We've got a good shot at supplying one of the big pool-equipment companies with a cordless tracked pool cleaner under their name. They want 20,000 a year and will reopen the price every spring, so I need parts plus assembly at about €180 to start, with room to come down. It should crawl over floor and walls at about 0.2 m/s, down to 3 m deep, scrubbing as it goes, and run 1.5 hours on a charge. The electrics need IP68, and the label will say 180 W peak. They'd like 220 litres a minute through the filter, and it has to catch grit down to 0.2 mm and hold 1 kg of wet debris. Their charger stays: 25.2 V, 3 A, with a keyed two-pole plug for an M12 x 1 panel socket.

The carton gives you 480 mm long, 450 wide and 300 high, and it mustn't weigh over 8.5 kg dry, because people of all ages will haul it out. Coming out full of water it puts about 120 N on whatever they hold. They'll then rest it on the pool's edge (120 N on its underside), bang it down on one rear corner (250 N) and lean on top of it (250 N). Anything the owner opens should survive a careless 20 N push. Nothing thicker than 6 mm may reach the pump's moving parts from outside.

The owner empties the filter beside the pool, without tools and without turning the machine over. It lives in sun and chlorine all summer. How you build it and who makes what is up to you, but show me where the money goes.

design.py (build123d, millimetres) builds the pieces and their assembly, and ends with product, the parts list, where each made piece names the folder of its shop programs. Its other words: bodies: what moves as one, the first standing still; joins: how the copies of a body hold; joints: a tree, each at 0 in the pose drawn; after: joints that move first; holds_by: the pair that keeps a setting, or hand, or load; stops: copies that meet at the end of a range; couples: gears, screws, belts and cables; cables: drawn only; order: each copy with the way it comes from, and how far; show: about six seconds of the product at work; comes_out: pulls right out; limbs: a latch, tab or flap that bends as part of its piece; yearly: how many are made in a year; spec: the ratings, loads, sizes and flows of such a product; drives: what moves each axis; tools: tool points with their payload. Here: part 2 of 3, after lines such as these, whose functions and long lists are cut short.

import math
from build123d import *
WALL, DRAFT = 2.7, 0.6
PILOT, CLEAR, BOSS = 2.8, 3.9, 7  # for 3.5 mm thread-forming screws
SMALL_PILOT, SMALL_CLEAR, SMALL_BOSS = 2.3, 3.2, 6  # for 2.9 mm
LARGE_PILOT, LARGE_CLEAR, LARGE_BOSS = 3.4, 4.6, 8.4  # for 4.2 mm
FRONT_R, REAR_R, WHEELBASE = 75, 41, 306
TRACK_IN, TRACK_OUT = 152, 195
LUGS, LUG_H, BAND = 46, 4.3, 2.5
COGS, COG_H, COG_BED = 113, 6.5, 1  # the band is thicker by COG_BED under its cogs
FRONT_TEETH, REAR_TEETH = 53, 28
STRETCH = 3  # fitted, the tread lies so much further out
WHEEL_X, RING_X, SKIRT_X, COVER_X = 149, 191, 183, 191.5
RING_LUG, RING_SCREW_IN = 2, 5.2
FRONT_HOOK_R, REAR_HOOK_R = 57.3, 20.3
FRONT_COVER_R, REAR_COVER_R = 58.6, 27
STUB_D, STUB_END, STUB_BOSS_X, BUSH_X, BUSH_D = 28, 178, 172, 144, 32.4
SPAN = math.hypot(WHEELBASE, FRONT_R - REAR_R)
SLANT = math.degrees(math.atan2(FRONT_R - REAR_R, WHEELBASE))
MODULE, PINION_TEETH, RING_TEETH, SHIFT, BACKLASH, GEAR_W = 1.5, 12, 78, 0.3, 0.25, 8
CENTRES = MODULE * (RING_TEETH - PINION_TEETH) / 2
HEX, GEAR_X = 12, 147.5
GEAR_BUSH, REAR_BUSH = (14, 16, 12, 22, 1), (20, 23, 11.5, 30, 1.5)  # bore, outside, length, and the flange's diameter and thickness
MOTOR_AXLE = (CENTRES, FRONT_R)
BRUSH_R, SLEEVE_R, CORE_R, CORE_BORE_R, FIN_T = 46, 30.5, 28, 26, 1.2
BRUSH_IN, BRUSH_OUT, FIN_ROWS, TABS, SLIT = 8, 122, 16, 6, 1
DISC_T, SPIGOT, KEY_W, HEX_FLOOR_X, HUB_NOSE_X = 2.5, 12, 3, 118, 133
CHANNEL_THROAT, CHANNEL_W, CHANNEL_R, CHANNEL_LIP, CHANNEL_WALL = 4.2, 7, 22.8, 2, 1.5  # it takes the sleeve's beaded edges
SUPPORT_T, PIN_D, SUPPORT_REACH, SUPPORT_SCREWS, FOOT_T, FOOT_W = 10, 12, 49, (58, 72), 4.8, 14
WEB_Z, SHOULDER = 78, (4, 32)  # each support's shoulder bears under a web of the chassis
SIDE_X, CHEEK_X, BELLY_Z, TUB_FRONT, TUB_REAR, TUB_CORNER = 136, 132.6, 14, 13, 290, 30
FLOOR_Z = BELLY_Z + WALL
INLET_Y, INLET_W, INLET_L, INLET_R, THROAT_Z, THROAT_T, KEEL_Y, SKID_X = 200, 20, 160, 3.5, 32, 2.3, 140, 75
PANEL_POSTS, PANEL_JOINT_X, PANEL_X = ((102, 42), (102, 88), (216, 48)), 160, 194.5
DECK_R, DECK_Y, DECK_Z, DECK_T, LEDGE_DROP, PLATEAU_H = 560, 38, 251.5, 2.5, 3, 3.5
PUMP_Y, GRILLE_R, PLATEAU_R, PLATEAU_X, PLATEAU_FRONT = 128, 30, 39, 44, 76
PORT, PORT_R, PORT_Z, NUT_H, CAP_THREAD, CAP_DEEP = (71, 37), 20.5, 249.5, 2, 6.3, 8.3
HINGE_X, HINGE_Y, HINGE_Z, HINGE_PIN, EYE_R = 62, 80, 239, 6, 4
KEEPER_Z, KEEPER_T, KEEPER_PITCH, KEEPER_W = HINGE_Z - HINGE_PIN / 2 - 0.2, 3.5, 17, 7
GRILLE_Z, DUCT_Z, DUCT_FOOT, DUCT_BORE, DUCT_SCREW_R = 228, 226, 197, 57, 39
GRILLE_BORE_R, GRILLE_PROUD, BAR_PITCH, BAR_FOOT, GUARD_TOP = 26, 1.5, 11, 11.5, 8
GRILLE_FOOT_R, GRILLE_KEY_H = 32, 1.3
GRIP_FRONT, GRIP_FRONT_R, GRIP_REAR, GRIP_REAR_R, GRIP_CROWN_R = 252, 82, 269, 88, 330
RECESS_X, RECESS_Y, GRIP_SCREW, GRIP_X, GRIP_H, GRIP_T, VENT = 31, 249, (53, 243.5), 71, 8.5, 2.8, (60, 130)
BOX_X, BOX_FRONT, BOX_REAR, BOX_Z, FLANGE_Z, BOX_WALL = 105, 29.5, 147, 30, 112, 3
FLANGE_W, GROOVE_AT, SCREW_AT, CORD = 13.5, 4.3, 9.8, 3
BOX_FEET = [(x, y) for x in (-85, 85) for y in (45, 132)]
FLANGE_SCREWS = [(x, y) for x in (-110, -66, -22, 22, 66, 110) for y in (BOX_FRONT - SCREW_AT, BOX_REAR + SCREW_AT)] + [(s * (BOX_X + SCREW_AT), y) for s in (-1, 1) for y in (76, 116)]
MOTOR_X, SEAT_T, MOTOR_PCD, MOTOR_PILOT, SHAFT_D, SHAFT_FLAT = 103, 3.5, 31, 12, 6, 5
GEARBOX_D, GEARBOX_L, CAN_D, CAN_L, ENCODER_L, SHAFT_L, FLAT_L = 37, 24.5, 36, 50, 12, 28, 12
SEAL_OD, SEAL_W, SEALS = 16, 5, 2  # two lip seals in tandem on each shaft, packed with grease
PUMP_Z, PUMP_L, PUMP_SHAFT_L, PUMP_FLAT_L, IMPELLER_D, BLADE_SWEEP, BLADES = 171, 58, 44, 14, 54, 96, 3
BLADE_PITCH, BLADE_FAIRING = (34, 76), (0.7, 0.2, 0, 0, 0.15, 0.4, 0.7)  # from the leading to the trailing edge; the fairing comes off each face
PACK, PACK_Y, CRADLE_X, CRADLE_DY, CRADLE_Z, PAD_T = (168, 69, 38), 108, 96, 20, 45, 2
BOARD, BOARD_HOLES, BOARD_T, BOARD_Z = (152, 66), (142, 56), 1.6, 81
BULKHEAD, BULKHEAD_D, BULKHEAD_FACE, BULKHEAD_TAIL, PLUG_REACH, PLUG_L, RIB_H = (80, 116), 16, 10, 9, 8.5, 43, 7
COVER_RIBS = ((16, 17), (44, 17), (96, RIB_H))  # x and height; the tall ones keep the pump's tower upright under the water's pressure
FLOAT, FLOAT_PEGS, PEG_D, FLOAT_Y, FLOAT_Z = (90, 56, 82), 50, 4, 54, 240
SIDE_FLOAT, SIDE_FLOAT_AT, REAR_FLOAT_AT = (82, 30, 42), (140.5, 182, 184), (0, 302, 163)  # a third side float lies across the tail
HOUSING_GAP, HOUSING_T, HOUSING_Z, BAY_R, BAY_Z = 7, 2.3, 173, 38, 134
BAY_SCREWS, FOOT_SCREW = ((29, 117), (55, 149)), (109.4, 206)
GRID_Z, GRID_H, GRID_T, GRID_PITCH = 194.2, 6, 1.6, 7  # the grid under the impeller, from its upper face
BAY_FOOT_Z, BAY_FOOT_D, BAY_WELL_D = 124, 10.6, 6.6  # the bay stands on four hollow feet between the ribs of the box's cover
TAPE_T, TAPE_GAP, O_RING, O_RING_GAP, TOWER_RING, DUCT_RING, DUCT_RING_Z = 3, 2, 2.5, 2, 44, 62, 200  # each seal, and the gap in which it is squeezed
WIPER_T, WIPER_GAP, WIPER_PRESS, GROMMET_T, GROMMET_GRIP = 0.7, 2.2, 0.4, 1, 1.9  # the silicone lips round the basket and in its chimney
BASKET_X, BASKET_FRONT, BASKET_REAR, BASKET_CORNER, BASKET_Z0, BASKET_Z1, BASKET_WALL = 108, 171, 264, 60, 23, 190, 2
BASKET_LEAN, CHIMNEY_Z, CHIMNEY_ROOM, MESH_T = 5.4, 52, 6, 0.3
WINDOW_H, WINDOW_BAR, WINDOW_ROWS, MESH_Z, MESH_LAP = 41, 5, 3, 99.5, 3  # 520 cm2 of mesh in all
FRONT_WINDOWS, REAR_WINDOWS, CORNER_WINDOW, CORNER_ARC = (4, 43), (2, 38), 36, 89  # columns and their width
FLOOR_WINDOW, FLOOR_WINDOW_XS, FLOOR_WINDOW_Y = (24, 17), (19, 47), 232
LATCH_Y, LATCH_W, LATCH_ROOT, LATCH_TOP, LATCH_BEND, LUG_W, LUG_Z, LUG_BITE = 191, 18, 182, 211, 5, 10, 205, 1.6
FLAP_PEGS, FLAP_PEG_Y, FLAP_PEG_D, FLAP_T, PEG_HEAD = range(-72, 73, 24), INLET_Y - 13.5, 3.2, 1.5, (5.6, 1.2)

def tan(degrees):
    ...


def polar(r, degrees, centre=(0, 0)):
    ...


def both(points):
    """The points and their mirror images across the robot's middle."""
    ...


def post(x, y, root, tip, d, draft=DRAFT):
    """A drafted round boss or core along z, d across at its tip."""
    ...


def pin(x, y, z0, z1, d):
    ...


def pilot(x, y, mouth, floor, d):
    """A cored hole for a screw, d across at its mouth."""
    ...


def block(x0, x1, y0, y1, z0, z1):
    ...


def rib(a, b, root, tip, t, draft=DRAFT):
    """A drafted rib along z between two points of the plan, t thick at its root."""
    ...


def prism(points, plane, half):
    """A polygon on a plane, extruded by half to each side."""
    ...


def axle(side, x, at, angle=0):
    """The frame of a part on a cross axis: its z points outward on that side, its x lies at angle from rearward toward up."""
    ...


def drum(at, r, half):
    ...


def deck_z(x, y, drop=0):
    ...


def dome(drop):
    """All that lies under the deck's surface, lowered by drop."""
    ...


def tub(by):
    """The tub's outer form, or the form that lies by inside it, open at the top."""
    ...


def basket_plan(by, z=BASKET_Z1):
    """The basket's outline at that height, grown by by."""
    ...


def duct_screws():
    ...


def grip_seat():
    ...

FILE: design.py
def crescent(half, by):
    """The plan of the grip, by inside its edge."""
    with BuildSketch() as plan:
        with BuildLine():
            on_arc = lambda y, r: (half - by, y - r + math.sqrt(r * r - (half - by) ** 2))
            front, rear = on_arc(GRIP_FRONT + by, GRIP_FRONT_R + by), on_arc(GRIP_REAR - by, GRIP_REAR_R - by)
            ThreePointArc((-front[0], front[1]), (0, GRIP_FRONT + by), front)
            Line(front, rear)
            ThreePointArc(rear, (0, GRIP_REAR - by), (-rear[0], rear[1]))
            Line((-rear[0], rear[1]), (-front[0], front[1]))
        make_face()
    return Pos(0, 0, 190) * plan.face()


def on_deck(y, up=0):
    """The frame at y on the deck's middle line, with z square to the deck."""
    way = Vector(0, y - DECK_Y, deck_z(0, y) - DECK_Z + DECK_R).normalized()
    return Plane(Vector(0, y, deck_z(0, y)) + way * up, x_dir=(0, -way.Z, way.Y), z_dir=way)


def grip_crown(by):
    centre = on_deck(GRIP_FRONT + 8, GRIP_H - GRIP_CROWN_R).origin
    return Solid.make_sphere(GRIP_CROWN_R - by, Plane(centre, x_dir=(0, 0, -1), z_dir=(1, 0, 0)))


def grip_form(by):
    """The blue grip: a low crescent across the rear of the lid with a bevelled front, or the form that lies by inside it."""
    with BuildPart() as form:
        extrude(crescent(GRIP_X, by), amount=45, dir=(0, 0, 1))
        draft(form.faces().sort_by(Axis.Z)[1:-1], Plane.XY.offset(190), 1)
        add(grip_crown(by), mode=Mode.INTERSECT)
        add(Solid.make_cone(GRIP_FRONT_R - 6 + 1.4 * by, GRIP_FRONT_R + 24 + 1.4 * by, 30, on_deck(GRIP_FRONT - GRIP_FRONT_R, -14)), mode=Mode.SUBTRACT)
    return form.part


def finger_arch():
    """The opening in the grip's front, over the recess."""
    arch = Solid.make_cylinder(110, 60, Plane((0, GRIP_FRONT - 30, deck_z(0, GRIP_FRONT) + 3.5 - 110), x_dir=(0, 0, -1), z_dir=(0, 1, 0)))
    return arch & block(-RECESS_X, RECESS_X, GRIP_FRONT - 16, GRIP_FRONT + 7, 195, 230) & grip_crown(GRIP_T + 0.1)


def make_grip():
    with BuildPart() as grip:
        add(grip_form(0) - grip_form(GRIP_T))
        add([dome(1), finger_arch()], mode=Mode.SUBTRACT)
        add([(post(x, y, grip_seat() + 22, grip_seat(), SMALL_BOSS) & grip_form(1)) - pilot(x, y, grip_seat(), grip_seat() + 9, SMALL_PILOT) for x, y in both([GRIP_SCREW])])
    return grip.part


def make_hinge_keeper():
    """The lower half of a hinge's bearing."""
    with BuildPart() as keeper:
        with BuildSketch(Plane.XY.offset(-KEEPER_T)):
            SlotOverall(KEEPER_PITCH + KEEPER_W, KEEPER_W, rotation=90)
            with GridLocations(0, KEEPER_PITCH, 1, 2):
                Circle(SMALL_CLEAR / 2, mode=Mode.SUBTRACT)
        extrude(amount=KEEPER_T, taper=1)
        add(rib((0, -4.8), (0, 4.8), 0, HINGE_Z - KEEPER_Z - 0.2, KEEPER_W - 0.3))
        add(drum((0, HINGE_Z - KEEPER_Z), HINGE_PIN / 2 + 0.15, 4), mode=Mode.SUBTRACT)
    return keeper.part


def over_plateau(up):
    """All that lies under the plateau's surface, raised by up, in the grille's frame."""
    return Pos(0, -PUMP_Y, -DUCT_Z) * dome(-PLATEAU_H - up)


def guard_bars(foot):
    """The grille's lower row of bars, drawn out upward."""
    return [rib((-GRILLE_R, k * BAR_PITCH), (GRILLE_R, k * BAR_PITCH), 258 - DUCT_Z, foot, 2.4) for k in range(-2, 3)]


def make_grille():
    """Its foot is caught between deck and duct, so that it stays in until the top is taken off. Its origin lies on the pump's axis, on the duct."""
    top, r, ledge = 258 - DUCT_Z, GRILLE_R - 0.1, GRILLE_Z - DUCT_Z - 0.1
    bore = pin(0, 0, 0, top, 2 * GRILLE_R - 3)
    with BuildPart() as grille:
        with BuildSketch(Plane.XZ):
            Polygon((r - 2.2, 0), (r - 0.6, 0), (r, GRILLE_KEY_H), (r - 0.33, top), (GRILLE_BORE_R, top), (GRILLE_BORE_R + 0.2, 15.5), align=None)
        revolve(axis=Axis.Z)
        add(over_plateau(GRILLE_PROUD), mode=Mode.INTERSECT)
        fillet(grille.faces().filter_by(GeomType.SPHERE).edges(), 1.2)
        add(post(0, 0, ledge, 0, 2 * GRILLE_FOOT_R) - pin(0, 0, -1, ledge + 1, 2 * r - 2))  # foot
        add(rib((0, -GRILLE_R), (0, GRILLE_R), top, GRILLE_KEY_H + 0.5, 3.8) & bore & over_plateau(GRILLE_PROUD - 0.3))
        add([rib((-GRILLE_R, y), (GRILLE_R, y), top, BAR_FOOT, 2.2) & bore & over_plateau(0.6) for y in [(k + 0.5) * BAR_PITCH for k in range(-2, 2)]])
        # A second row of bars lies under the slots of the first: no rod over 5 mm reaches the impeller
        over_bars = post(0, 0, top, GUARD_TOP, 2 * GRILLE_BORE_R - 0.6) - rib((0, -GRILLE_R), (0, GRILLE_R), GUARD_TOP - 1, top + 1, 4.1)
        add([(bar & bore & over_plateau(0)) - over_bars for bar in guard_bars(GRILLE_KEY_H + 0.2)])
        add([block(-2.2, 2.2, r - 3, r + 1, 0, GRILLE_KEY_H), block(-2.2, 2.2, r - 0.3, r + 3, -1, ledge + 0.5)], mode=Mode.SUBTRACT)  # notch for the duct's key
    return grille.part


def make_duct():
    """The impeller's shroud, on which the grille stands."""
    r, foot = DUCT_BORE / 2, DUCT_FOOT - DUCT_Z
    with BuildPart() as duct:
        with BuildSketch(Plane.XZ):
            Polygon((r - 0.2, 0), (r + 6, 0), (r + 6, -2.5), (r + 3, -2.5), (r + 2.65, foot + 2), (r + 1.9, foot), (r + 1.1, foot), (r + 0.1, foot + 3), align=None)
        revolve(axis=Axis.Z)
        with BuildSketch():
            for x, y in duct_screws():
                with Locations(Location((x * 0.94, (y - PUMP_Y) * 0.94), math.degrees(math.atan2(y - PUMP_Y, x)))):
                    SlotOverall(13, 8)
            with Locations([(x, y - PUMP_Y) for x, y in duct_screws()]):
                Circle(SMALL_CLEAR / 2, mode=Mode.SUBTRACT)
        extrude(amount=-2.5)
        add(block(-2, 2, r + 0.1, r + 1.6, -1, GRILLE_KEY_H - 0.1))  # key for the grille
    return duct.part


def make_port_cap():
    """Screws over the charging socket, M12 x 1."""
    with BuildPart() as cap:
        with BuildSketch(Plane.XZ):
            Polygon((8.6, 0), (11.2, 0), (11.15, 3.6), (10.4, 4.4), (9.3, 4.4), (9.1, 9.7), (8.5, 10.3), (0, 10.3), (0, CAP_DEEP), (5.5, CAP_DEEP), (5.5, CAP_THREAD), (6, CAP_THREAD), (6, NUT_H + 0.2), (8.5, NUT_H + 0.2), align=None)
        revolve(axis=Axis.Z)
        add([post(*polar(10.7, a), 11, 4.4, 4.4) for a in range(0, 360, 36)], mode=Mode.SUBTRACT)
    return cap.part


# ---------------------------------------------------------------- tracks and wheels

def on_track(s, out=0):
    """The frame at s along the middle of the track's band from its foremost point: x along the band, y outward."""
    big, small = FRONT_R - LUG_H - BAND / 2, REAR_R - LUG_H - BAND / 2
    wrap, s = math.radians(90 + SLANT) * big, s % track_length()
    if s > track_length() / 2:
        there = on_track(track_length() - s, out)
        return Location((there.position.X, -there.position.Y), 180 - there.orientation.Z)
    if s <= wrap:
        centre, r, a = (0, 0), big, 180 - math.degrees(s / big)
    elif s <= wrap + WHEELBASE:
        centre, r, a = polar(s - wrap, -SLANT), big, 90 - SLANT
    else:
        centre, r, a = (SPAN, 0), small, 90 - SLANT - math.degrees((s - wrap - WHEELBASE) / small)
    return Location(polar(r + out, a, centre), a - 90)


def track_length():
    return 2 * WHEELBASE + math.radians(180 + 2 * SLANT) * (FRONT_R - LUG_H - BAND / 2) + math.radians(180 - 2 * SLANT) * (REAR_R - LUG_H - BAND / 2)


def track_outline(by):
    """The line that lies by inside the lugs' tips, with x along the line of centres."""
    big, small, a = FRONT_R - by, REAR_R - by, 90 - SLANT
    with BuildSketch() as outline:
        with BuildLine():
            ThreePointArc(polar(big, a), (-big, 0), polar(big, -a))
            Line(polar(big, -a), polar(small, -a, (SPAN, 0)))
            ThreePointArc(polar(small, -a, (SPAN, 0)), (SPAN + small, 0), polar(small, a, (SPAN, 0)))
            Line(polar(small, a, (SPAN, 0)), polar(big, a))
        make_face()
    return outline.face()


def make_track():
    """Of 80 Shore A, 2 % shorter than its way round the sprockets."""
    lug = Face(Wire.make_polygon([(-4.2, -0.8), (4.2, -0.8), (2.7, LUG_H - 0.6), (2.1, LUG_H), (1.1, LUG_H), (0, LUG_H - 1.2), (-1.1, LUG_H), (-2.1, LUG_H), (-2.7, LUG_H - 0.6)]))
    cog = Face(Wire.make_polygon([(-1, -COG_H), (1, -COG_H), (1.8, 0.6), (-1.8, 0.6)]))
    with BuildPart() as track:
        with BuildSketch():
            add(track_outline(LUG_H))
            add([on_track((k + 0.5) * track_length() / LUGS, BAND / 2) * lug for k in range(LUGS)])
            add(track_outline(LUG_H + BAND), mode=Mode.SUBTRACT)
        extrude(amount=TRACK_OUT - TRACK_IN)
        with BuildSketch():
            add(track_outline(LUG_H + BAND / 2))
            add(track_outline(LUG_H + BAND + COG_BED), mode=Mode.SUBTRACT)
            add([on_track(k * track_length() / COGS, -BAND / 2 - COG_BED) * cog for k in range(COGS)])
        extrude(amount=RING_X - 0.5 - TRACK_IN)
    return track.part


def involute(teeth, root, tip, thicker):
    """A spur gear's outline with a tooth on its x axis, thicker by so much than the shifted standard tooth."""
    pitch = MODULE * teeth / 2
    base = pitch * math.cos(math.radians(20))
    roll = lambda r: math.tan(math.acos(base / r)) - math.acos(base / r)
    half = lambda r: math.degrees((math.pi * MODULE / 2 + 2 * SHIFT * MODULE * tan(20) + thicker) / 2 / pitch + roll(pitch) - roll(max(r, base)))
    start, edges = max(base, root), []
    for k in range(teeth):
        a = k * 360 / teeth
        flank = lambda s, at=a: [polar(r, at + s * half(r)) for r in (start, (start + tip) / 2, tip)]
        gap = [flank(1)[0], *([polar(root, a + half(root) + 1), polar(root, a + 360 / teeth - half(root) - 1)] if root < base else []), flank(-1, a + 360 / teeth)[0]]
        edges += [Edge.make_three_point_arc(*flank(-1)), Edge.make_line(flank(-1)[2], flank(1)[2]), Edge.make_three_point_arc(*flank(1)[::-1]), *(Edge.make_line(p, q) for p, q in zip(gap, gap[1:]))]
    return Face(Wire(edges))


def pinion_outline():
    pitch = MODULE * PINION_TEETH / 2
    return involute(PINION_TEETH, pitch + (SHIFT - 1.25) * MODULE, pitch + (SHIFT + 0.95) * MODULE, -BACKLASH / 2)


def sprocket_root(radius):
    return radius - LUG_H - BAND - COG_BED + STRETCH - COG_H - 0.5


def sprocket(radius, teeth):
    """A wheel's rim with its inner flange and the teeth that drive the track; z = 0 is its inner face."""
    root, wide = sprocket_root(radius), RING_X - WHEEL_X
    tip = root + COG_H + 0.5
    with BuildPart() as rim:
        with BuildSketch(Plane.XZ):
            Polygon((root - 2.8, 0), (tip + 0.3, 0), (tip + 0.25, WALL), (root + 0.2, WALL), (root - 0.2, wide), (root - 2.4, wide), align=None)
        revolve(axis=Axis.Z)
        with BuildSketch(Plane.XY.offset(WALL), mode=Mode.PRIVATE) as tooth:
            Polygon((root - 1, -2.1), (tip, -1.5), (tip, 1.5), (root - 1, 2.1), align=None)
        with PolarLocations(0, teeth):
            add(Solid.extrude_taper(tooth.face(), Vector(0, 0, wide - WALL), 0.5))
    return rim.part


def ring_screws(radius):
    hook = FRONT_HOOK_R if radius == FRONT_R else REAR_HOOK_R
    return [polar(hook - RING_SCREW_IN, a) for a in range(45, 360, 90 if radius == FRONT_R else 180)]


def ring_screw_holes(radius, back):
    """Pilots for the ring's screws; their bosses are cored from the back too."""
    top = SKIRT_X - WHEEL_X
    return [hole for x, y in ring_screws(radius) for hole in (pilot(x, y, top, top - 13, PILOT), post(x, y, back, top - 15, 3.6))]


def make_front_wheel():
    pitch, inside = MODULE * RING_TEETH / 2, sprocket_root(FRONT_R) - 1.9
    web, start, end = GEAR_W + WALL, BUSH_X + 2.2 - WHEEL_X, STUB_END - 0.3 - WHEEL_X
    with BuildPart() as wheel:
        add(sprocket(FRONT_R, FRONT_TEETH))
        Cylinder(inside, web, align=(Align.CENTER, Align.CENTER, Align.MIN))
        with BuildSketch():
            add(involute(RING_TEETH, pitch + (SHIFT - 0.85) * MODULE, pitch + (SHIFT + 1.15) * MODULE, BACKLASH / 2))
        extrude(amount=GEAR_W, mode=Mode.SUBTRACT)
        with BuildSketch(Plane.XZ):  # hub
            Polygon((0, start), (BUSH_D / 2 + 2.6, start), (BUSH_D / 2 + 2.9, web - 1), (BUSH_D / 2 + 2.6, end), (0, end), align=None)
        revolve(axis=Axis.Z)
        add(post(0, 0, start, end, BUSH_D - 0.25), mode=Mode.SUBTRACT)
        add([rib(polar(BUSH_D / 2 + 1.5, a), polar(inside + 0.4, a), web - 1, end - 2, 2.2) for a in range(45, 405, 45)])
        add([post(x, y, web - 1, SKIRT_X - WHEEL_X, BOSS) for x, y in ring_screws(FRONT_R)])
        add(ring_screw_holes(FRONT_R, GEAR_W), mode=Mode.SUBTRACT)
        add([pin(*polar(50, a + 22.5), 0, web, 9) for a in range(0, 360, 45)], mode=Mode.SUBTRACT)  # drains and vents
    return wheel.part


def shank(d, face, top):
    """A hollow journal, for a bush of bore d, from a face to a hexagon end for the brush; z = 0 is the wheel's inner face."""
    floor, neck = HEX_FLOOR_X - WHEEL_X, HUB_NOSE_X + 0.5 - WHEEL_X
    with BuildPart() as part:
        with BuildSketch(Plane.XZ):
            Polygon((0, neck), (d / 2 - 0.55, neck), (d / 2 - 0.25, neck + 0.8), (d / 2 - 0.11, face), (0, face), align=None)
        revolve(axis=Axis.Z)
        with BuildSketch(Plane.XY.offset(neck)):
            RegularPolygon(HEX / 2 - 0.4, 6, major_radius=False)
        extrude(amount=floor - neck, taper=0.5)
    return part.part, [post(0, 0, top, floor + 3, 7, 0.5), pin(0, 0, floor, floor + 4, CLEAR)]


def make_rear_wheel():
    """Its journal runs on through the web as a hub, which eight ribs tie to the rim."""
    d, inside, hub = REAR_BUSH[0], sprocket_root(REAR_R) - 1.9, 22
    journal, holes = shank(d, 0, hub)
    with BuildPart() as wheel:
        add([sprocket(REAR_R, REAR_TEETH), journal, post(0, 0, 1, hub, d - 0.6)])
        Cylinder(inside, WALL, align=(Align.CENTER, Align.CENTER, Align.MIN))
        add([rib(polar(d / 2 - 1, a), polar(inside + 0.4, a), 1, hub - 1, 2.2) for a in range(0, 360, 45)])
        add([post(x, y, 1, SKIRT_X - WHEEL_X, BOSS) for x, y in ring_screws(REAR_R)])
        add(holes + ring_screw_holes(REAR_R, 0) + [post(0, 0, hub, HUB_NOSE_X + 4 - WHEEL_X, d - 6.6, 0.5)], mode=Mode.SUBTRACT)
    return wheel.part


def pinion_teeth():
    """A collar stands them off their bush, whose flange so lies well clear of the front wheel's ring of teeth."""
    return Solid.extrude(pinion_outline(), (0, 0, GEAR_W - 0.9)) + pin(0, 0, GEAR_X - WHEEL_X, 0, GEAR_BUSH[1] + 0.2)


def make_brush_gear():
    journal, holes = shank(GEAR_BUSH[0], GEAR_X - WHEEL_X, GEAR_W)
    with BuildPart() as gear:
        add([pinion_teeth(), journal])
        add(holes, mode=Mode.SUBTRACT)
    return gear.part


def d_socket(z0, z1, play):
    """The room of a motor's flatted shaft, with the flat toward +x: it takes the shaft easily at z0 and narrows to play at z1."""
    flat, lean = SHAFT_FLAT - SHAFT_D / 2 + play / 2, (z1 - z0) * tan(DRAFT)
    return post(0, 0, z0, z1, SHAFT_D + play) - prism([(flat + lean, z0), (9, z0), (9, z1), (flat, z1)], Plane.XZ, 9)


def make_drive_pinion():
    end, tip = MOTOR_X + SHAFT_L - FLAT_L + 1 - WHEEL_X, MOTOR_X + SHAFT_L - WHEEL_X
    neck, face, r = HUB_NOSE_X - WHEEL_X, GEAR_X - WHEEL_X, GEAR_BUSH[0] / 2
    with BuildPart() as gear:
        add(pinion_teeth())
        with BuildSketch(Plane.XZ):
            Polygon((0, end), (5.6, end), (6.1, end + 0.6), (6.3, neck - 1), (r - 0.25, neck + 1), (r - 0.11, face), (0, face), align=None)
        revolve(axis=Axis.Z)
        add([d_socket(end, tip + 0.5, 0.2), post(0, 0, GEAR_W, tip + 2.5, 7, 0.5)], mode=Mode.SUBTRACT)
    return gear.part


def make_wheel_bush():
    """Pressed on the stub axle, keyed by two of its ribs; z = 0 is its inner face."""
    long = STUB_END - 0.1 - BUSH_X
    with BuildPart() as bush:
        add([post(0, 0, 1, long, BUSH_D - 0.55), pin(0, 0, 0, 2, 42)])
        add([post(0, 0, 0, long, STUB_D - 0.68), block(-1.4, 1.4, -22, 22, 0, 1.6)], mode=Mode.SUBTRACT)
        add([block(-1.4, 1.4, s * 16.4, s * 22, 0, 2) for s in (1, -1)], mode=Mode.SUBTRACT)
    return bush.part


def make_wheel_disc():
    """Keeps the front wheel on; its middle seats on the stub's boss, and its lugs lie between the stub's ribs."""
    seat = STUB_BOSS_X - STUB_END
    with BuildPart() as disc:
        Cylinder(20, 3, align=(Align.CENTER, Align.CENTER, Align.MIN))
        add([post(0, 0, 1, seat, LARGE_BOSS)] + [post(*polar(8, a), 1, seat - 4, 4) for a in (0, 180)])
        add(post(0, 0, seat, 3, LARGE_CLEAR), mode=Mode.SUBTRACT)
    return disc.part


def wheel_ring(radius, cover, hook):
    """The blue outer flange, screwed to its wheel; z = 0 is the wheel's outer face."""
    outer, face, foot = radius - LUG_H - BAND - 0.3, TRACK_OUT - RING_X, SKIRT_X - RING_X
    seat, skirt = COVER_X - RING_X, min(hook + 2.4, sprocket_root(radius) - 2.8)
    under_seat = [(skirt, -1.5), (cover - 0.6, -1.5), (cover - 0.5, 0)] if cover - hook > 3 else [(skirt + 0.1, 0)]
    with BuildPart() as ring_:
        with BuildSketch(Plane.XZ):
            Polygon((hook + 0.2, foot), (skirt - 0.1, foot), *under_seat, (outer, 0), (outer - 0.05, face - 0.8), (outer - 0.9, face), (cover + 1.9, face), (cover + 0.2, face - 1.8), (cover + 0.2, seat), (hook + 0.9, seat), (hook + 0.3, seat - 1.2), align=None)
        revolve(axis=Axis.Z)
        with BuildSketch(Plane.XY.offset(foot)):
            for x, y in ring_screws(radius):
                with Locations(Location((x, y), math.degrees(math.atan2(y, x)))):
                    Circle(4)
                    Rectangle(RING_SCREW_IN + 0.7, 8, align=(Align.MIN, Align.CENTER))
                    Circle(CLEAR / 2, mode=Mode.SUBTRACT)
        extrude(amount=RING_LUG)
    return ring_.part


def make_front_ring():
    return wheel_ring(FRONT_R, FRONT_COVER_R, FRONT_HOOK_R)


def make_rear_ring():
    return wheel_ring(REAR_R, REAR_COVER_R, REAR_HOOK_R)


def cover_windows(hook):
    """The openings through which the barbs of a wheel cover are formed, down to the barbs."""
    low = SKIRT_X - COVER_X - 0.1
    return [Rot(0, 0, a) * (prism([(hook - 0.15, low), (hook + 1.5, low), (hook + 1.9, 12), (hook - 0.4, 12)], Plane.XZ, 4) & rib((0, 0), (70, 0), 12, low, 7.6)) for a in range(0, 360, 90)]


def wheel_cover(rim, hook, dish, rise, sink, scallop_in, scallop_r):
    """A dome with four scallops and a dish in its middle; z = 0 lies on the ring's seat."""
    t, foot = 2, SKIRT_X - COVER_X

    def form(by):
        with BuildPart() as dome_:
            with BuildSketch(Plane.XZ):
                with BuildLine():
                    edge, crest = (rim - 0.3 - 1.2 * by, t - by), (dish, t + rise - by)
                    ThreePointArc(edge, ((edge[0] + dish) / 2, t + 0.68 * rise - by), crest)
                    TangentArc((0, t + rise - sink - by), crest, tangent=(1, 0))
                    Polyline((0, t + rise - sink - by), (0, -by), (edge[0], -by), edge)
                make_face()
            revolve(axis=Axis.Z)
            add([post(*polar(scallop_in + scallop_r, a), t + 12, t - by, 2 * (scallop_r + by), 8) for a in range(0, 360, 90)], mode=Mode.SUBTRACT)
        return dome_.part

    barb = [(hook - 1.7, 1), (hook + 0.2, 1), (hook + 0.2, foot - 0.1), (hook + 0.8, foot - 0.1), (hook + 0.8, foot - 0.7), (hook - 0.3, foot - 3), (hook - 1.3, foot - 3)]
    with BuildPart() as cover:
        Cylinder(rim, t, align=(Align.CENTER, Align.CENTER, Align.MIN))
        add(form(0))
        add(form(t), mode=Mode.SUBTRACT)
        add([Rot(0, 0, a) * (prism(barb, Plane.XZ, 4) & rib((0, 0), (70, 0), 1, foot - 3, 7)) for a in range(0, 360, 90)])
        add(cover_windows(hook), mode=Mode.SUBTRACT)
    return cover.part


def make_front_cover():
    return wheel_cover(FRONT_COVER_R, FRONT_HOOK_R, 35, 7.5, 3, 46, 75)


def make_rear_cover():
    return wheel_cover(REAR_COVER_R, REAR_HOOK_R, 13.3, 8, 1.2, 20.4, 26)


def panel_outline(edge, front, rear, corner):
    """The field between the runs of the track, edge inside the lugs' tips, with hollow ends given as (place, radius) on the line of centres."""
    with BuildSketch() as outline:
        add(track_outline(edge))
        with Locations((SPAN / 2, 0)):
            Rectangle(SPAN - 10, 200, mode=Mode.INTERSECT)
        for place, radius, way in ((*front, -1), (SPAN - rear[0], rear[1], 1)):
            with Locations((place + way * radius, 0)):
                Circle(radius, mode=Mode.SUBTRACT)
        fillet([v for v in outline.vertices() if abs(v.Y) > 1], corner)
    return Rot(0, 0, -SLANT) * outline.face()


def make_left_panel():
    """Its x runs rearward from the front axle, its z outward; z = 0 is its face."""
    deep, t = 5, 2.4
    sink = lambda by: loft([Pos(0, 0, 0.01 - by) * panel_outline(13.5 - by / 3, (77 - by / 3, 330), (45 - by / 3, 160), 12), Pos(0, 0, -deep - by) * panel_outline(21 - by / 3, (87 - by / 3, 330), (54 - by / 3, 160), 9)])
    bowl, under_bowl = sink(0), sink(t)
    with BuildPart() as panel:
        extrude(panel_outline(9.8, (73, 73), (39, 39), 2.5), amount=-t)
        add(under_bowl)
        add(bowl, mode=Mode.SUBTRACT)
        posts, joint = [(y, z - FRONT_R) for y, z in PANEL_POSTS], PANEL_JOINT_X - PANEL_X
        add([post(x, y, -deep - 1, joint, LARGE_BOSS) for x, y in posts])
        add([rib(a, b, -deep - 1, -deep - 12, 1.7) for a, b in zip(posts, posts[1:] + posts[:1])])
        add([pilot(x, y, joint, -deep - t, LARGE_PILOT) for x, y in posts], mode=Mode.SUBTRACT)
    return panel.part


def make_right_panel():
    return mirror(make_left_panel(), Plane.YZ)


# ---------------------------------------------------------------- brushes

def make_brush_sleeve():
    """It is slit along its length and wraps round its core, so that it is changed in place: its two beaded edges are pushed into the core's channel."""
    long = BRUSH_OUT - BRUSH_IN
    tab, ledge = (long + SLIT) / TABS, CORE_R - CHANNEL_LIP
    fin = Face(Wire.make_polygon([(SLEEVE_R - 1, -FIN_T / 2), (BRUSH_R, -FIN_T / 3), (BRUSH_R, FIN_T / 3), (SLEEVE_R - 1, FIN_T / 2)]))
    bead = [(SLEEVE_R - 1, CHANNEL_THROAT / 2 + 0.1), (ledge + 0.1, CHANNEL_THROAT / 2 + 0.1), (ledge + 0.1, CHANNEL_W / 2), (ledge - 1.2, CHANNEL_W / 2), (CHANNEL_R + 0.3, CHANNEL_THROAT / 2 - 0.4)]
    with BuildPart() as sleeve:
        Cylinder(SLEEVE_R, long, align=(Align.CENTER, Align.CENTER, Align.MIN))
        add([Solid.extrude(Location((0, 0, k * tab), 360 / FIN_ROWS * (row + 0.5)) * fin, (0, 0, tab - SLIT)) for row in range(FIN_ROWS) for k in range(TABS)])
        Hole(CORE_R - 0.6, long)  # stretched over its core
        add(prism(bead + [(x, -y) for x, y in bead[::-1]], Plane.XY.offset(long / 2), long / 2))
        add(block(0, BRUSH_R, -SLIT / 2, SLIT / 2, 0, long), mode=Mode.SUBTRACT)
    return sleeve.part


def channel(end):
    """The brush core's undercut channel, which widens from the core's middle to that end."""
    ledge, middle = CORE_R - CHANNEL_LIP, (BRUSH_OUT - BRUSH_IN) / 2
    half = [(CORE_R + 1, CHANNEL_THROAT / 2), (ledge, CHANNEL_THROAT / 2), (ledge, CHANNEL_W / 2), (CHANNEL_R, CHANNEL_W / 2)]
    wide = abs(end - middle) * tan(DRAFT)
    mouth_ = [(x + wide * (1 if x > CHANNEL_R else -1), y + wide) for x, y in half]
    return Solid.make_loft([Wire.make_polygon([(x, y, z) for x, y in section] + [(x, -y, z) for x, y in section[::-1]]) for section, z in ((half, middle), (mouth_, end))], ruled=True)


def channel_key():
    """The width of the channel's walls at the core's ends, where they key the discs."""
    return CHANNEL_W + 2 * CHANNEL_WALL + (BRUSH_OUT - BRUSH_IN) * tan(DRAFT)


def make_brush_core():
    long = BRUSH_OUT - BRUSH_IN
    with BuildPart() as core:
        Cylinder(CORE_R, long, align=(Align.CENTER, Align.CENTER, Align.MIN))
        for end in (0, long):
            add(post(0, 0, end, long / 2, 2 * (CORE_BORE_R - long / 2 * tan(DRAFT))), mode=Mode.SUBTRACT)
        for end in (0, long):
            lean = long / 2 * tan(DRAFT)
            add(rib((-CORE_BORE_R + 2.6, 0), (-CORE_BORE_R - 1, 0), long / 2, end, KEY_W + 0.8))  # key
            add(rib((CHANNEL_R - CHANNEL_WALL - 2 * lean, 0), (CORE_BORE_R + 1, 0), long / 2, end, channel_key() + 2 * lean))
        add([channel(0), channel(long)], mode=Mode.SUBTRACT)
    return core.part

def end_disc():
    """The plate and keyed spigot that close a brush core; z = 0 lies on the core's end, the spigot points to -z."""
    with BuildPart() as disc:
        Cylinder(SLEEVE_R + 0.5, DISC_T, align=(Align.CENTER, Align.CENTER, Align.MIN))
        with BuildSketch(Plane.XZ):
            Polygon((CORE_BORE_R - 2.2, 0), (CORE_BORE_R + 0.04, 0), (CORE_BORE_R + 0.04 - (SPIGOT - 1.5) * tan(DRAFT), 1.5 - SPIGOT), (CORE_BORE_R - 0.7, -SPIGOT), (CORE_BORE_R - 2, -SPIGOT), align=None)
        revolve(axis=Axis.Z)
        add([rib((s * 18, 0), (s * 30, 0), -SPIGOT, 0, wide) for s, wide in ((1, channel_key() + 0.5), (-1, KEY_W + 0.2))], mode=Mode.SUBTRACT)
        add([rib(polar(7.6, a), polar(CORE_BORE_R - 1.5, a), 1, 2 - SPIGOT, 1.8) for a in range(45, 360, 90)])
        with BuildSketch():  # drain slots
            with PolarLocations(19.5, 4):
                SlotOverall(12, 3, rotation=90)
        extrude(amount=DISC_T, mode=Mode.SUBTRACT)
    return disc.part


def make_drive_disc():
    floor, nose = HEX_FLOOR_X - BRUSH_OUT, HUB_NOSE_X - BRUSH_OUT
    with BuildPart() as disc:
        add(end_disc())
        add([post(0, 0, 1, nose, 17.5), post(0, 0, 1, floor - 2.5, 17.5), post(0, 0, floor - 2, floor - 15, BOSS)])
        add(post(0, 0, 1, nose, REAR_BUSH[1] + 4.6) - post(0, 0, nose, 1, REAR_BUSH[1] + 0.6))  # thrust ring against the chassis
        with BuildSketch(Plane.XY.offset(nose)):
            RegularPolygon(HEX / 2 - 0.3, 6, major_radius=False)
        extrude(amount=floor - nose, taper=0.5, mode=Mode.SUBTRACT)
        add(pilot(0, 0, floor, floor - 15, PILOT), mode=Mode.SUBTRACT)
    return disc.part


def make_idle_disc():
    with BuildPart() as disc:
        add(end_disc())
        add(post(0, 0, 1, -SPIGOT, PIN_D + 5))
        add(post(0, 0, DISC_T, -SPIGOT, PIN_D + 0.1), mode=Mode.SUBTRACT)
    return disc.part


def make_brush_support():
    """Carries both brush halves in the middle. Its z is their axis, its x points to the tub, under which its foot is screwed; its shoulder bears on the web above."""
    belly, half, top = BELLY_Z - REAR_R, SUPPORT_T / 2, WEB_Z - REAR_R
    with BuildSketch() as outline:
        Circle(SLEEVE_R + 2.5)
        Polygon((0, belly - FOOT_T), (SUPPORT_REACH - 2, belly - FOOT_T), (SUPPORT_REACH - 2, belly + 6), (SHOULDER[1], top), (SHOULDER[0], top), (-12, 28), align=None)
    with BuildPart() as support:
        for way in (1, -1):
            extrude(outline.face(), amount=half * way, taper=1)
            extrude(Pos(0, 0, way * half) * offset(outline.face(), -2.4, mode=Mode.PRIVATE), amount=way * (1.3 - half), taper=1, mode=Mode.SUBTRACT)
            add([post(0, 0, 0, way * (half + 0.2), PIN_D + 3), post(0, 0, 0, way * (BRUSH_IN + SPIGOT - 1), PIN_D - 0.2)])
            add(rib((SUPPORT_REACH - 5, belly - FOOT_T / 2), (SUPPORT_SCREWS[1] + 6, belly - FOOT_T / 2), 0, way * FOOT_W / 2, FOOT_T, 1))
        add([post(0, 0, way * (BRUSH_IN + SPIGOT), way * 1.3, PIN_D - 4.6) for way in (1, -1)], mode=Mode.SUBTRACT)
        add([Solid.make_cylinder(SMALL_CLEAR / 2, FOOT_T + 1, Plane((d, belly, 0), z_dir=(0, -1, 0))) for d in SUPPORT_SCREWS], mode=Mode.SUBTRACT)
    return support.part


# ---------------------------------------------------------------- sealed box and pump

def box_plan(by):
    """The box's opening, grown by by."""
    with BuildSketch() as plan:
        with Locations((0, (BOX_FRONT + BOX_REAR) / 2)):
            RectangleRounded(2 * (BOX_X + by), BOX_REAR - BOX_FRONT + 2 * by, min(3 + by, 8))
    return plan.face()


def motor_screws():
    return [polar(MOTOR_PCD / 2, a) for a in range(45, 360, 90)]


def seal_seat():
    """A motor's seat in a wall: collar, and holes for pilot, lip seals and screws; z = 0 is the motor's face."""
    top = SEAT_T + SEALS * SEAL_W + 0.5
    holes = [pin(0, 0, -3, SEAT_T + 1, MOTOR_PILOT + 0.2), pin(0, 0, SEAT_T, top + 1, SEAL_OD), Solid.make_cone(SEAL_OD / 2, SEAL_OD / 2 + 0.3, 0.6, Plane.XY.offset(top - 0.6))]
    return post(0, 0, 1, top, SEAL_OD + 5.4), holes + [pin(x, y, -3, SEAT_T + 3, 3.2) for x, y in motor_screws()]


def cradle_screws():
    return [(x, PACK_Y + dy) for x in (-CRADLE_X, CRADLE_X) for dy in (-CRADLE_DY, CRADLE_DY)]


def make_motor_box():
    collar, holes = seal_seat()
    floor = BOX_Z + BOX_WALL
    with BuildPart() as box:
        extrude(Pos(0, 0, FLANGE_Z) * box_plan(BOX_WALL), amount=BOX_Z - FLANGE_Z, taper=DRAFT)
        extrude(Pos(0, 0, FLANGE_Z) * box_plan(FLANGE_W), amount=-4.4, taper=1)
        extrude(Pos(0, 0, FLANGE_Z) * box_plan(0), amount=floor - FLANGE_Z, taper=DRAFT, mode=Mode.SUBTRACT)
        extrude(Pos(0, 0, FLANGE_Z) * (box_plan(GROOVE_AT + 1.9) - box_plan(GROOVE_AT - 1.9)), amount=-0.8 * CORD, mode=Mode.SUBTRACT)
        add([post(x, y, FLANGE_Z - 3, FLANGE_Z - 14, BOSS - 0.4) for x, y in FLANGE_SCREWS])
        add([pilot(x, y, FLANGE_Z, FLANGE_Z - 12, PILOT) for x, y in FLANGE_SCREWS], mode=Mode.SUBTRACT)
        for side in (1, -1):
            at = axle(side, MOTOR_X, MOTOR_AXLE)
            pad = [(-0.25, floor - 1), (0.4, FRONT_R + 19.5), (3, FRONT_R + 19.5), (3, floor - 1)]
            land = [(-0.45, floor - 1), (0, FRONT_R - 12), (0, FRONT_R + 12), (3, FRONT_R + 12), (3, floor - 1)]  # square to the motor at its screws
            add([prism([(side * (MOTOR_X + x), z) for x, z in section], Plane.XZ.offset(-CENTRES - dy), half) for section, dy, half in ((pad, 0, 19), (land, -11, 3), (land, 11, 3))])
            add(at * pin(0, 0, SEAT_T, 8, GEARBOX_D + 1), mode=Mode.SUBTRACT)
            add(at * collar)
            add([at * hole for hole in holes], mode=Mode.SUBTRACT)
        add([post(x, y, BOX_Z + 1, FLOOR_Z, BOSS + 0.4) for x, y in BOX_FEET])
        add([pilot(x, y, FLOOR_Z, BOX_Z, PILOT) for x, y in BOX_FEET], mode=Mode.SUBTRACT)
        add([rib((x, BOX_FRONT + 2), (x, BOX_REAR - 2), BOX_Z + 1, BOX_Z - 8, 2.2) for x in (-60, -20, 20, 60)])
        add(rib((-PACK[0] / 2, PACK_Y - PACK[1] / 2 - 1.3), (PACK[0] / 2, PACK_Y - PACK[1] / 2 - 1.3), floor - 1, floor + 8, 2.2))
        add([rib((x, PACK_Y + PACK[1] / 2 + 0.1), (x, BOX_REAR + 0.5), floor - 1, floor + 16, 2.2) for x in (-56, 0, 56)])
        add([rib((x, BOX_FRONT), (x, PACK_Y - PACK[1] / 2 - 1), floor - 1, FRONT_R - CAN_D / 2 - 0.2, 2.2) for x in (-45, 45)])  # rests under the gear motors
        add([post(x, y, floor - 1, CRADLE_Z, BOSS) for x, y in cradle_screws()])
        add([pilot(x, y, CRADLE_Z, floor, PILOT) for x, y in cradle_screws()], mode=Mode.SUBTRACT)
    return box.part


def tower_r(z):
    """The radius of the pump motor's tower at that height."""
    return CAN_D / 2 + 3.8 + (PUMP_Z + SEAT_T - z) * tan(DRAFT)


def make_box_cover():
    collar, holes = seal_seat()
    top, at = FLANGE_Z + BOX_WALL, Pos(0, PUMP_Y, PUMP_Z)
    with BuildPart() as cover:
        extrude(Pos(0, 0, FLANGE_Z) * box_plan(FLANGE_W), amount=BOX_WALL)
        add([rib((x, BOX_FRONT - 3), (x, BOX_REAR + 3), top - 1, top + high, 2.3) for x, high in both(COVER_RIBS)])
        add([rib((-BOX_X - 3, y), (BOX_X + 3, y), top - 1, top + RIB_H, 2.3) for y in (BOX_FRONT - 2, 60, 98)])
        add([rib((s * COVER_RIBS[0][0], BOX_REAR + 2), (s * (BOX_X + 3), BOX_REAR + 2), top - 1, top + RIB_H, 2.3) for s in (1, -1)])
        add([post(0, PUMP_Y, top - 1, PUMP_Z + SEAT_T, 2 * tower_r(PUMP_Z + SEAT_T)), at * collar])
        add([post(0, PUMP_Y, FLANGE_Z, PUMP_Z, CAN_D + 1.6)] + [at * hole for hole in holes], mode=Mode.SUBTRACT)
        add([post(x, y, top - 1, BAY_FOOT_Z, SMALL_BOSS) for x, y in both(BAY_SCREWS)])
        add([pilot(x, y, BAY_FOOT_Z, top + 0.5, SMALL_PILOT) for x, y in both(BAY_SCREWS)], mode=Mode.SUBTRACT)
        add([pin(x, y, FLANGE_Z, top, CLEAR) for x, y in FLANGE_SCREWS] + [pin(x, y, FLANGE_Z, top, BULKHEAD_D + 0.2) for x, y in both([BULKHEAD])], mode=Mode.SUBTRACT)
    return cover.part


def make_box_seal():
    """A loop of round cord; z = 0 is its middle."""
    with BuildPart() as seal:
        path = box_plan(GROOVE_AT).outer_wire()
        with BuildSketch(Plane(path @ 0, z_dir=path % 0)):
            Circle(CORD / 2)
        sweep(path=path)
    return seal.part


def board_screws():
    return [(x * BOARD_HOLES[0] / 2, PACK_Y + y * BOARD_HOLES[1] / 2) for x in (-1, 1) for y in (-1, 1)]


def make_cradle():
    """Bridges the battery, presses it down through a pad and carries the board."""
    half, ceiling, t = PACK[0] / 2 + 0.4, BOX_Z + BOX_WALL + PACK[2] + PAD_T, 2.2
    section = [(half, ceiling), (half + 0.6, CRADLE_Z), (CRADLE_X + 5, CRADLE_Z), (CRADLE_X + 5, CRADLE_Z + t), (half + 0.6 + t, CRADLE_Z + t), (half + t, ceiling + t)]
    with BuildPart() as cradle:
        add(prism(section + [(-x, z) for x, z in section[::-1]], Plane.XZ.offset(-PACK_Y), PACK[1] / 2 - 1))
        add([post(x, y, ceiling + 1, BOARD_Z, SMALL_BOSS) for x, y in board_screws()])
        add([rib((-half, PACK_Y + dy), (half, PACK_Y + dy), ceiling + 1, ceiling + t + 2.5, 1.8) for dy in (-18, 18)])
        add([pilot(x, y, BOARD_Z, ceiling, SMALL_PILOT) for x, y in board_screws()] + [pin(x, y, CRADLE_Z, CRADLE_Z + t, CLEAR) for x, y in cradle_screws()], mode=Mode.SUBTRACT)
    return cradle.part


def make_battery_pad():
    with BuildPart() as pad:  # 3 mm foam, squeezed to 2
        with BuildSketch():
            RectangleRounded(120, 50, 4)
        extrude(amount=PAD_T + 1)
    return pad.part


def make_main_board():
    with BuildPart() as board:
        with BuildSketch():
            RectangleRounded(*BOARD, 3)
            with GridLocations(*BOARD_HOLES, 2, 2):
                Circle(SMALL_CLEAR / 2, mode=Mode.SUBTRACT)
        extrude(amount=BOARD_T)
    return board.part


def blade(k, inner, outer, low, high, fairing=(0,) * 7):
    """A left-hand blade, from low to high above its underside. Its pitch grows, so that it meets the stream edge-on and then turns it."""
    angles, (lead, trail) = [BLADE_SWEEP * n / 6 for n in range(7)], BLADE_PITCH
    rise = lambda a: a / 360 * (lead + (trail - lead) * a / BLADE_SWEEP / 2)
    section = lambda by: Wire.make_polygon([(inner, 0, low + by), (outer, 0, low + by), (outer, 0, high - by), (inner, 0, high - by)])
    return Solid.make_loft([Location((0, 0, 1.5 + rise(a)), 360 / BLADES * k - a) * section(by) for a, by in zip(angles, fairing)])


def make_impeller():
    """Its origin lies on the pump's axis, at the foot of its hub; the shaft ends 14 above."""
    with BuildPart() as impeller:
        with BuildSketch(Plane.XZ):
            Polygon((0, 0), (6.7, 0), (6.5, 19.5), (3.4, 19.5), (3.3, PUMP_FLAT_L + 2.5), (0, PUMP_FLAT_L + 2.5), align=None)
        revolve(axis=Axis.Z)
        add([blade(k, 5, 8, -25, 1.2) - post(0, 0, 25, -25, 12.1) for k in range(BLADES)], mode=Mode.SUBTRACT)  # under the blades the hub tapers the other way
        add([blade(k, 5.5, IMPELLER_D / 2, 0, 2.4, BLADE_FAIRING) for k in range(BLADES)])
        add([d_socket(0, PUMP_FLAT_L, 0.1), pin(0, 0, 0, 20, 3.2)], mode=Mode.SUBTRACT)
    return impeller.part


def float_block(size):
    with BuildPart() as block_:
        with BuildSketch():
            RectangleRounded(*size[:2], 8)
        extrude(amount=size[2], taper=1.5)
        fillet(block_.edges().group_by(Axis.Z)[-1], 4)
        add([post(x, 0, 0, 31, PEG_D - 0.7) for x in (-FLOAT_PEGS / 2, FLOAT_PEGS / 2)], mode=Mode.SUBTRACT)
    return block_.part


def make_float():
    return float_block(FLOAT)


def make_side_float():
    return float_block(SIDE_FLOAT)


# ---------------------------------------------------------------- filter and underside

def housing_plan(by):
    """The filter housing's opening round the basket, grown by by."""
    return basket_plan(HOUSING_GAP + by)


def bay_plan(by):
    """The fan-shaped bay from the basket to the pump, grown by by."""
    side, back = polar(BAY_R + by, -45, (0, PUMP_Y)), BASKET_FRONT + 4
    with BuildSketch() as plan:
        with BuildLine():
            Polyline(side, (side[0] + back - side[1], back), (-side[0] - back + side[1], back), (-side[0], side[1]))
            ThreePointArc((-side[0], side[1]), (0, PUMP_Y - BAY_R - by), side)
        make_face()
    return plan.face()


def housing_form(by):
    """The housing's inside, grown by by."""
    top = Pos(0, 0, HOUSING_Z)
    sleeve = Solid.extrude_taper(top * housing_plan(by), Vector(0, 0, BELLY_Z - HOUSING_Z), 1)
    return sleeve + Solid.extrude_taper(top * bay_plan(by), Vector(0, 0, BAY_Z + HOUSING_T - by - HOUSING_Z), 1)


def housing_screws():
    out = HOUSING_T + 2.2
    corner = (BASKET_X - BASKET_CORNER, BASKET_REAR - BASKET_CORNER)
    return both([(BASKET_X + HOUSING_GAP + out, BASKET_FRONT + 10), polar(BASKET_CORNER + HOUSING_GAP + out, 60, corner), polar(BAY_R + out, -52, (0, PUMP_Y))])


def make_filter_housing():
    """A sleeve round the basket that stands on a foam tape on the tub's floor, with a bay over the pump's tower."""
    floor, foot, cup = BAY_Z + HOUSING_T, FLOOR_Z + TAPE_GAP, 2 * (tower_r(BAY_Z + HOUSING_T + O_RING / 2) + O_RING_GAP)
    with BuildPart() as housing:
        add(housing_form(HOUSING_T) & tub(WALL + TAPE_GAP))
        add([post(x, y, HOUSING_Z, HOUSING_Z - 10, SMALL_BOSS) - pilot(x, y, HOUSING_Z, HOUSING_Z - 8.2, SMALL_PILOT) for x, y in housing_screws()])
        add([housing_form(0), pin(0, PUMP_Y, BAY_Z - 1, BAY_Z + 4, 2 * tower_r(BAY_Z) + 0.6)], mode=Mode.SUBTRACT)
        add(post(0, PUMP_Y, floor - 1, floor + O_RING + 1.5, cup + 3.6) - post(0, PUMP_Y, floor + O_RING + 2, floor - 1, cup - 0.05))  # seat of the O-ring round the tower
        add([post(x, y, foot, foot + 10, BOSS) - pilot(x, y, foot, foot + 10, SMALL_PILOT) for x, y in both([FOOT_SCREW])])
        add([post(x, y, BAY_Z + 1, BAY_FOOT_Z, BAY_FOOT_D) for x, y in both(BAY_SCREWS)])
        add([post(x, y, floor + 1, BAY_FOOT_Z + HOUSING_T, BAY_WELL_D) + pin(x, y, BAY_FOOT_Z - 1, BAY_Z, SMALL_CLEAR) for x, y in both(BAY_SCREWS)], mode=Mode.SUBTRACT)
    return housing.part


def bell(by):
    """The way from the bay up to the impeller's shroud, grown by by."""
    r = DUCT_BORE / 2 + 3.3 + by
    with BuildPart() as way:
        with BuildSketch(Plane.XZ):
            Polygon((0, HOUSING_Z), (BAY_R - 2.5 + by, HOUSING_Z), (r, DUCT_FOOT - 3), (r + 0.1, DUCT_FOOT + 6), (0, DUCT_FOOT + 6), align=None)
        revolve(axis=Axis.Z)
    return Pos(0, PUMP_Y, 0) * way.part


def round_basket(inner, outer, z0, z1):
    """A flat hoop round the basket at the housing's cover, between two distances from its wall."""
    return Solid.extrude(Pos(0, 0, z0) * (basket_plan(outer, HOUSING_Z + HOUSING_T) - basket_plan(inner, HOUSING_Z + HOUSING_T)), (0, 0, z1 - z0))


def make_housing_cover():
    """Shuts the housing round the basket, above its mesh, and laps the impeller's shroud with an O-ring. Its grid keeps fingers off the impeller when the basket is out."""
    outline = lambda by: Pos(0, 0, HOUSING_Z) * (housing_plan(by) + bay_plan(by))
    seat, top = DUCT_BORE / 2 + 2.7 + O_RING_GAP, DUCT_RING_Z + O_RING + 1.5
    with BuildPart() as cover:
        extrude(outline(HOUSING_T + 5.6), amount=HOUSING_T, dir=(0, 0, 1))
        extrude(outline(-0.3) - outline(-1.9), amount=3, dir=(0, 0, -1))
        add([bell(HOUSING_T), post(0, PUMP_Y, HOUSING_Z + 12, top, 2 * seat + 4)])
        add([bell(0), post(0, PUMP_Y, top, DUCT_RING_Z, 2 * seat), Solid.make_cone(seat, seat + 0.6, 1, Plane((0, PUMP_Y, top - 1)))], mode=Mode.SUBTRACT)
        extrude(Pos(0, 0, HOUSING_Z) * basket_plan(WIPER_GAP + GROMMET_T, HOUSING_Z + HOUSING_T), amount=HOUSING_T, dir=(0, 0, 1), mode=Mode.SUBTRACT)
        add([pin(x, y, HOUSING_Z, HOUSING_Z + HOUSING_T, SMALL_CLEAR) for x, y in housing_screws()], mode=Mode.SUBTRACT)
        # the grid: bars, one across them, and a ring round the pump's shaft
        low = GRID_Z - GRID_H
        bars = [rib((-40, PUMP_Y + k * GRID_PITCH), (40, PUMP_Y + k * GRID_PITCH), GRID_Z, low, GRID_T) for k in range(-4, 5)]
        bars.append(rib((0, PUMP_Y - 40), (0, PUMP_Y + 40), GRID_Z, low, GRID_T))
        add([bar & bell(1) for bar in bars])
        add(post(0, PUMP_Y, GRID_Z, low, 13.6))
        add(post(0, PUMP_Y, low - 1, GRID_Z + 1, 10), mode=Mode.SUBTRACT)
    return cover.part


def make_basket_seal():
    """A channel that grips the edge of the cover's opening, with a lip that wipes the basket."""
    low, high, edge = HOUSING_Z, HOUSING_Z + HOUSING_T, WIPER_GAP + GROMMET_T
    with BuildPart() as seal:
        add(round_basket(WIPER_GAP, edge + GROMMET_GRIP, low - GROMMET_T, high + GROMMET_T))
        add(round_basket(edge, edge + 5, low + 0.05, high - 0.05), mode=Mode.SUBTRACT)
        add(round_basket(-WIPER_PRESS, edge, high + GROMMET_T - WIPER_T, high + GROMMET_T))
    return seal.part


def round_inlet(by, z):
    """The inlet's outline at that height, grown by by."""
    with BuildSketch() as plan:
        RectangleRounded(INLET_L + 2 * by, INLET_W + 2 * by, 4 + by)
    return Pos(0, INLET_Y, z) * plan.face()


def make_throat_seal():
    """A collar that is stretched over the chassis's throat, with a lip that wipes the basket's chimney."""
    top = THROAT_Z - 1.5
    chimney = CHIMNEY_ROOM - (top - BASKET_Z0) * tan(1)
    with BuildPart() as seal:
        extrude(round_inlet(chimney - WIPER_GAP, top), amount=FLOOR_Z - top, taper=DRAFT)
        extrude(round_inlet(chimney + WIPER_PRESS, top), amount=-WIPER_T)
        extrude(round_inlet(THROAT_T - WIPER_PRESS, FLOOR_Z), amount=top - FLOOR_Z, taper=1, mode=Mode.SUBTRACT)
    return seal.part


def basket_form(by, top=BASKET_Z1):
    """The basket's outer form, or the form that lies by inside it."""
    heights = (BASKET_Z0 + by, top)
    side, back = ([by + (BASKET_Z1 - z) * tan(lean) for z in heights] for lean in (1, BASKET_LEAN))
    with BuildPart() as form:
        add(prism([(BASKET_FRONT + d, z) for d, z in zip(side, heights)] + [(BASKET_REAR - d, z) for d, z in zip(back, heights)][::-1], Plane.YZ, BASKET_X + 5))
        add(prism([(BASKET_X - d, z) for d, z in zip(side, heights)] + [(d - BASKET_X, z) for d, z in zip(side, heights)][::-1], Plane.XZ, 300), mode=Mode.INTERSECT)
        upright = lambda: [e for e in form.edges() if abs(e.tangent_at().Z) > 0.9]
        fillet([e for e in upright() if e.center().Y > INLET_Y], BASKET_CORNER - by)
        fillet([e for e in upright() if e.center().Y < BASKET_FRONT + 5], 6 - by)
    return form.part


def basket_wall(rear):
    """The inner face of the basket's front or rear wall, at the middle of its mesh: x across, y up, z into the basket."""
    y, lean = (BASKET_REAR - BASKET_WALL, BASKET_LEAN) if rear else (BASKET_FRONT + BASKET_WALL, -1)
    way = -1 if rear else 1
    return Plane((0, y - (BASKET_Z1 - MESH_Z) * tan(lean), MESH_Z), x_dir=(-way, 0, 0), z_dir=(0, way, -way * tan(lean)))


def basket_corner(s):
    """The frame on the axis of a rear corner, at the middle of its mesh; the corner lies between its x and its y."""
    r, drop = BASKET_CORNER - BASKET_WALL, BASKET_Z1 - MESH_Z - 4
    x, y = (edge - BASKET_WALL - r / math.cos(math.radians(lean)) - drop * tan(lean) for edge, lean in ((BASKET_X, 1), (BASKET_REAR, BASKET_LEAN)))
    return Plane((s * x, y, BASKET_Z1 - drop), x_dir=(1, 0, -tan(1)) if s > 0 else (0, 1, -tan(BASKET_LEAN)), z_dir=(s * tan(1), tan(BASKET_LEAN), 1))


def windows(plane, columns, wide, way, half):
    """Rows of windows on a plane, cored by half to each side along way."""
    with BuildPart() as cores:
        with BuildSketch(plane):
            with GridLocations(wide + WINDOW_BAR, WINDOW_H + WINDOW_BAR, columns, WINDOW_ROWS):
                RectangleRounded(wide, WINDOW_H, 4)
        extrude(amount=half, dir=way, both=True)
    return list(cores.part.solids())


def basket_windows():
    """The windows of the walls, by the way in which they are cored."""
    corner, middle = basket_corner(1), MESH_LAP + CORNER_WINDOW / 2
    side = windows(Plane(corner.from_local_coords((50, middle)), x_dir=corner.y_dir, z_dir=corner.x_dir), 1, CORNER_WINDOW, (1, 0, 0), 12)
    back = windows(Plane(corner.from_local_coords((middle, 50)), x_dir=-corner.x_dir, z_dir=corner.y_dir), 1, CORNER_WINDOW, (0, 1, 0), 12)
    other = lambda cores: [core.mirror(Plane.YZ) for core in cores]
    return {"-Y": windows(basket_wall(False), *FRONT_WINDOWS, (0, 1, 0), 3), "+Y": windows(basket_wall(True), *REAR_WINDOWS, (0, 1, 0), 3) + back + other(back), "+X": side, "-X": other(side)}


def latch(s):
    """A springy tab at the basket's end, with a window for the lid's lug; thumbs spread the two to free the lid."""
    inner = BASKET_X - BASKET_WALL
    tab = prism([(s * x, z) for x, z in ((inner, BASKET_Z1), (BASKET_X, BASKET_Z1), (BASKET_X, LATCH_TOP), (inner + 0.9, LATCH_TOP), (inner + (LATCH_TOP - 1 - BASKET_Z1) * tan(1), LATCH_TOP - 1))], Plane.XZ.offset(-LATCH_Y), LATCH_W / 2)
    cut = lambda y, half, z0, z1: block(s * (inner - 1), s * (BASKET_X + 1), y - half, y + half, z0, z1)
    return tab, [cut(LATCH_Y, LUG_W / 2 + 0.5, LUG_Z - 5, LUG_Z + 0.2)] + [cut(LATCH_Y + way * (LATCH_W / 2 + 0.75), 0.75, LATCH_ROOT, BASKET_Z1 + 1) for way in (1, -1)]


def basket_blank():
    """The basket as it leaves the mould, before its pegs are staked."""
    with BuildPart() as basket:
        add(basket_form(0) - basket_form(BASKET_WALL, BASKET_Z1 + 1))
        add([core for cores in basket_windows().values() for core in cores], mode=Mode.SUBTRACT)
        with BuildSketch(Plane.XY.offset(BASKET_Z0)):  # it drains through its floor
            with Locations(both([(x, FLOOR_WINDOW_Y) for x in FLOOR_WINDOW_XS])):
                RectangleRounded(*FLOOR_WINDOW, 3)
        extrude(amount=BASKET_WALL, mode=Mode.SUBTRACT)
        for tab, cuts in (latch(1), latch(-1)):
            add(tab)
            add(cuts, mode=Mode.SUBTRACT)
        # a chimney fits over the throat's seal; the flap lies on it
        extrude(round_inlet(CHIMNEY_ROOM + BASKET_WALL, BASKET_Z0), amount=CHIMNEY_Z - BASKET_Z0, taper=1)
        extrude(round_inlet(CHIMNEY_ROOM, BASKET_Z0), amount=CHIMNEY_Z - BASKET_Z0 - BASKET_WALL, taper=1, mode=Mode.SUBTRACT)
        extrude(round_inlet(CHIMNEY_ROOM + 0.9, BASKET_Z0), amount=1.5, taper=35, mode=Mode.SUBTRACT)
        with BuildSketch(Plane.XY.offset(CHIMNEY_Z)):
            with Locations((0, INLET_Y + 3)):
                RectangleRounded(INLET_L + 4, INLET_W + 2, 4)
        extrude(amount=-3, mode=Mode.SUBTRACT)
        add([pin(x, FLAP_PEG_Y, CHIMNEY_Z - 1, CHIMNEY_Z + FLAP_T + PEG_HEAD[1] * (PEG_HEAD[0] / FLAP_PEG_D) ** 2, FLAP_PEG_D) for x in FLAP_PEGS])
    return basket.part


def make_basket():
    seat = CHIMNEY_Z + FLAP_T
    with BuildPart() as basket:
        add(basket_blank())
        add([pin(x, FLAP_PEG_Y, seat, seat + 8, PEG_HEAD[0]) for x in FLAP_PEGS], mode=Mode.SUBTRACT)
        add([pin(x, FLAP_PEG_Y, seat, seat + PEG_HEAD[1], PEG_HEAD[0]) for x in FLAP_PEGS])  # heads, hot-staked over the flap
    return basket.part


def mesh_size(columns, wide):
    return [n * (size + WINDOW_BAR) - WINDOW_BAR + 2 * MESH_LAP for n, size in ((columns, wide), (WINDOW_ROWS, WINDOW_H + 0.5))]


def mesh(wide, high):
    with BuildPart() as panel:
        with BuildSketch():
            RectangleRounded(wide, high, 3)
        extrude(amount=MESH_T)
    return panel.part


def make_front_mesh():
    return mesh(*mesh_size(*FRONT_WINDOWS))


def make_rear_mesh():
    return mesh(*mesh_size(*REAR_WINDOWS))


def make_floor_mesh():
    return mesh(2 * (FLOOR_WINDOW_XS[-1] + MESH_LAP) + FLOOR_WINDOW[0], FLOOR_WINDOW[1] + 2 * MESH_LAP)


def make_corner_mesh():
    """Its z is the corner's axis."""
    with BuildPart() as panel:
        with BuildSketch(Plane.XZ):
            with Locations((BASKET_CORNER - BASKET_WALL - MESH_T / 2, 0)):
                Rectangle(MESH_T, mesh_size(1, CORNER_WINDOW)[1])
        revolve(axis=Axis.Z, revolution_arc=CORNER_ARC)
    return panel.part
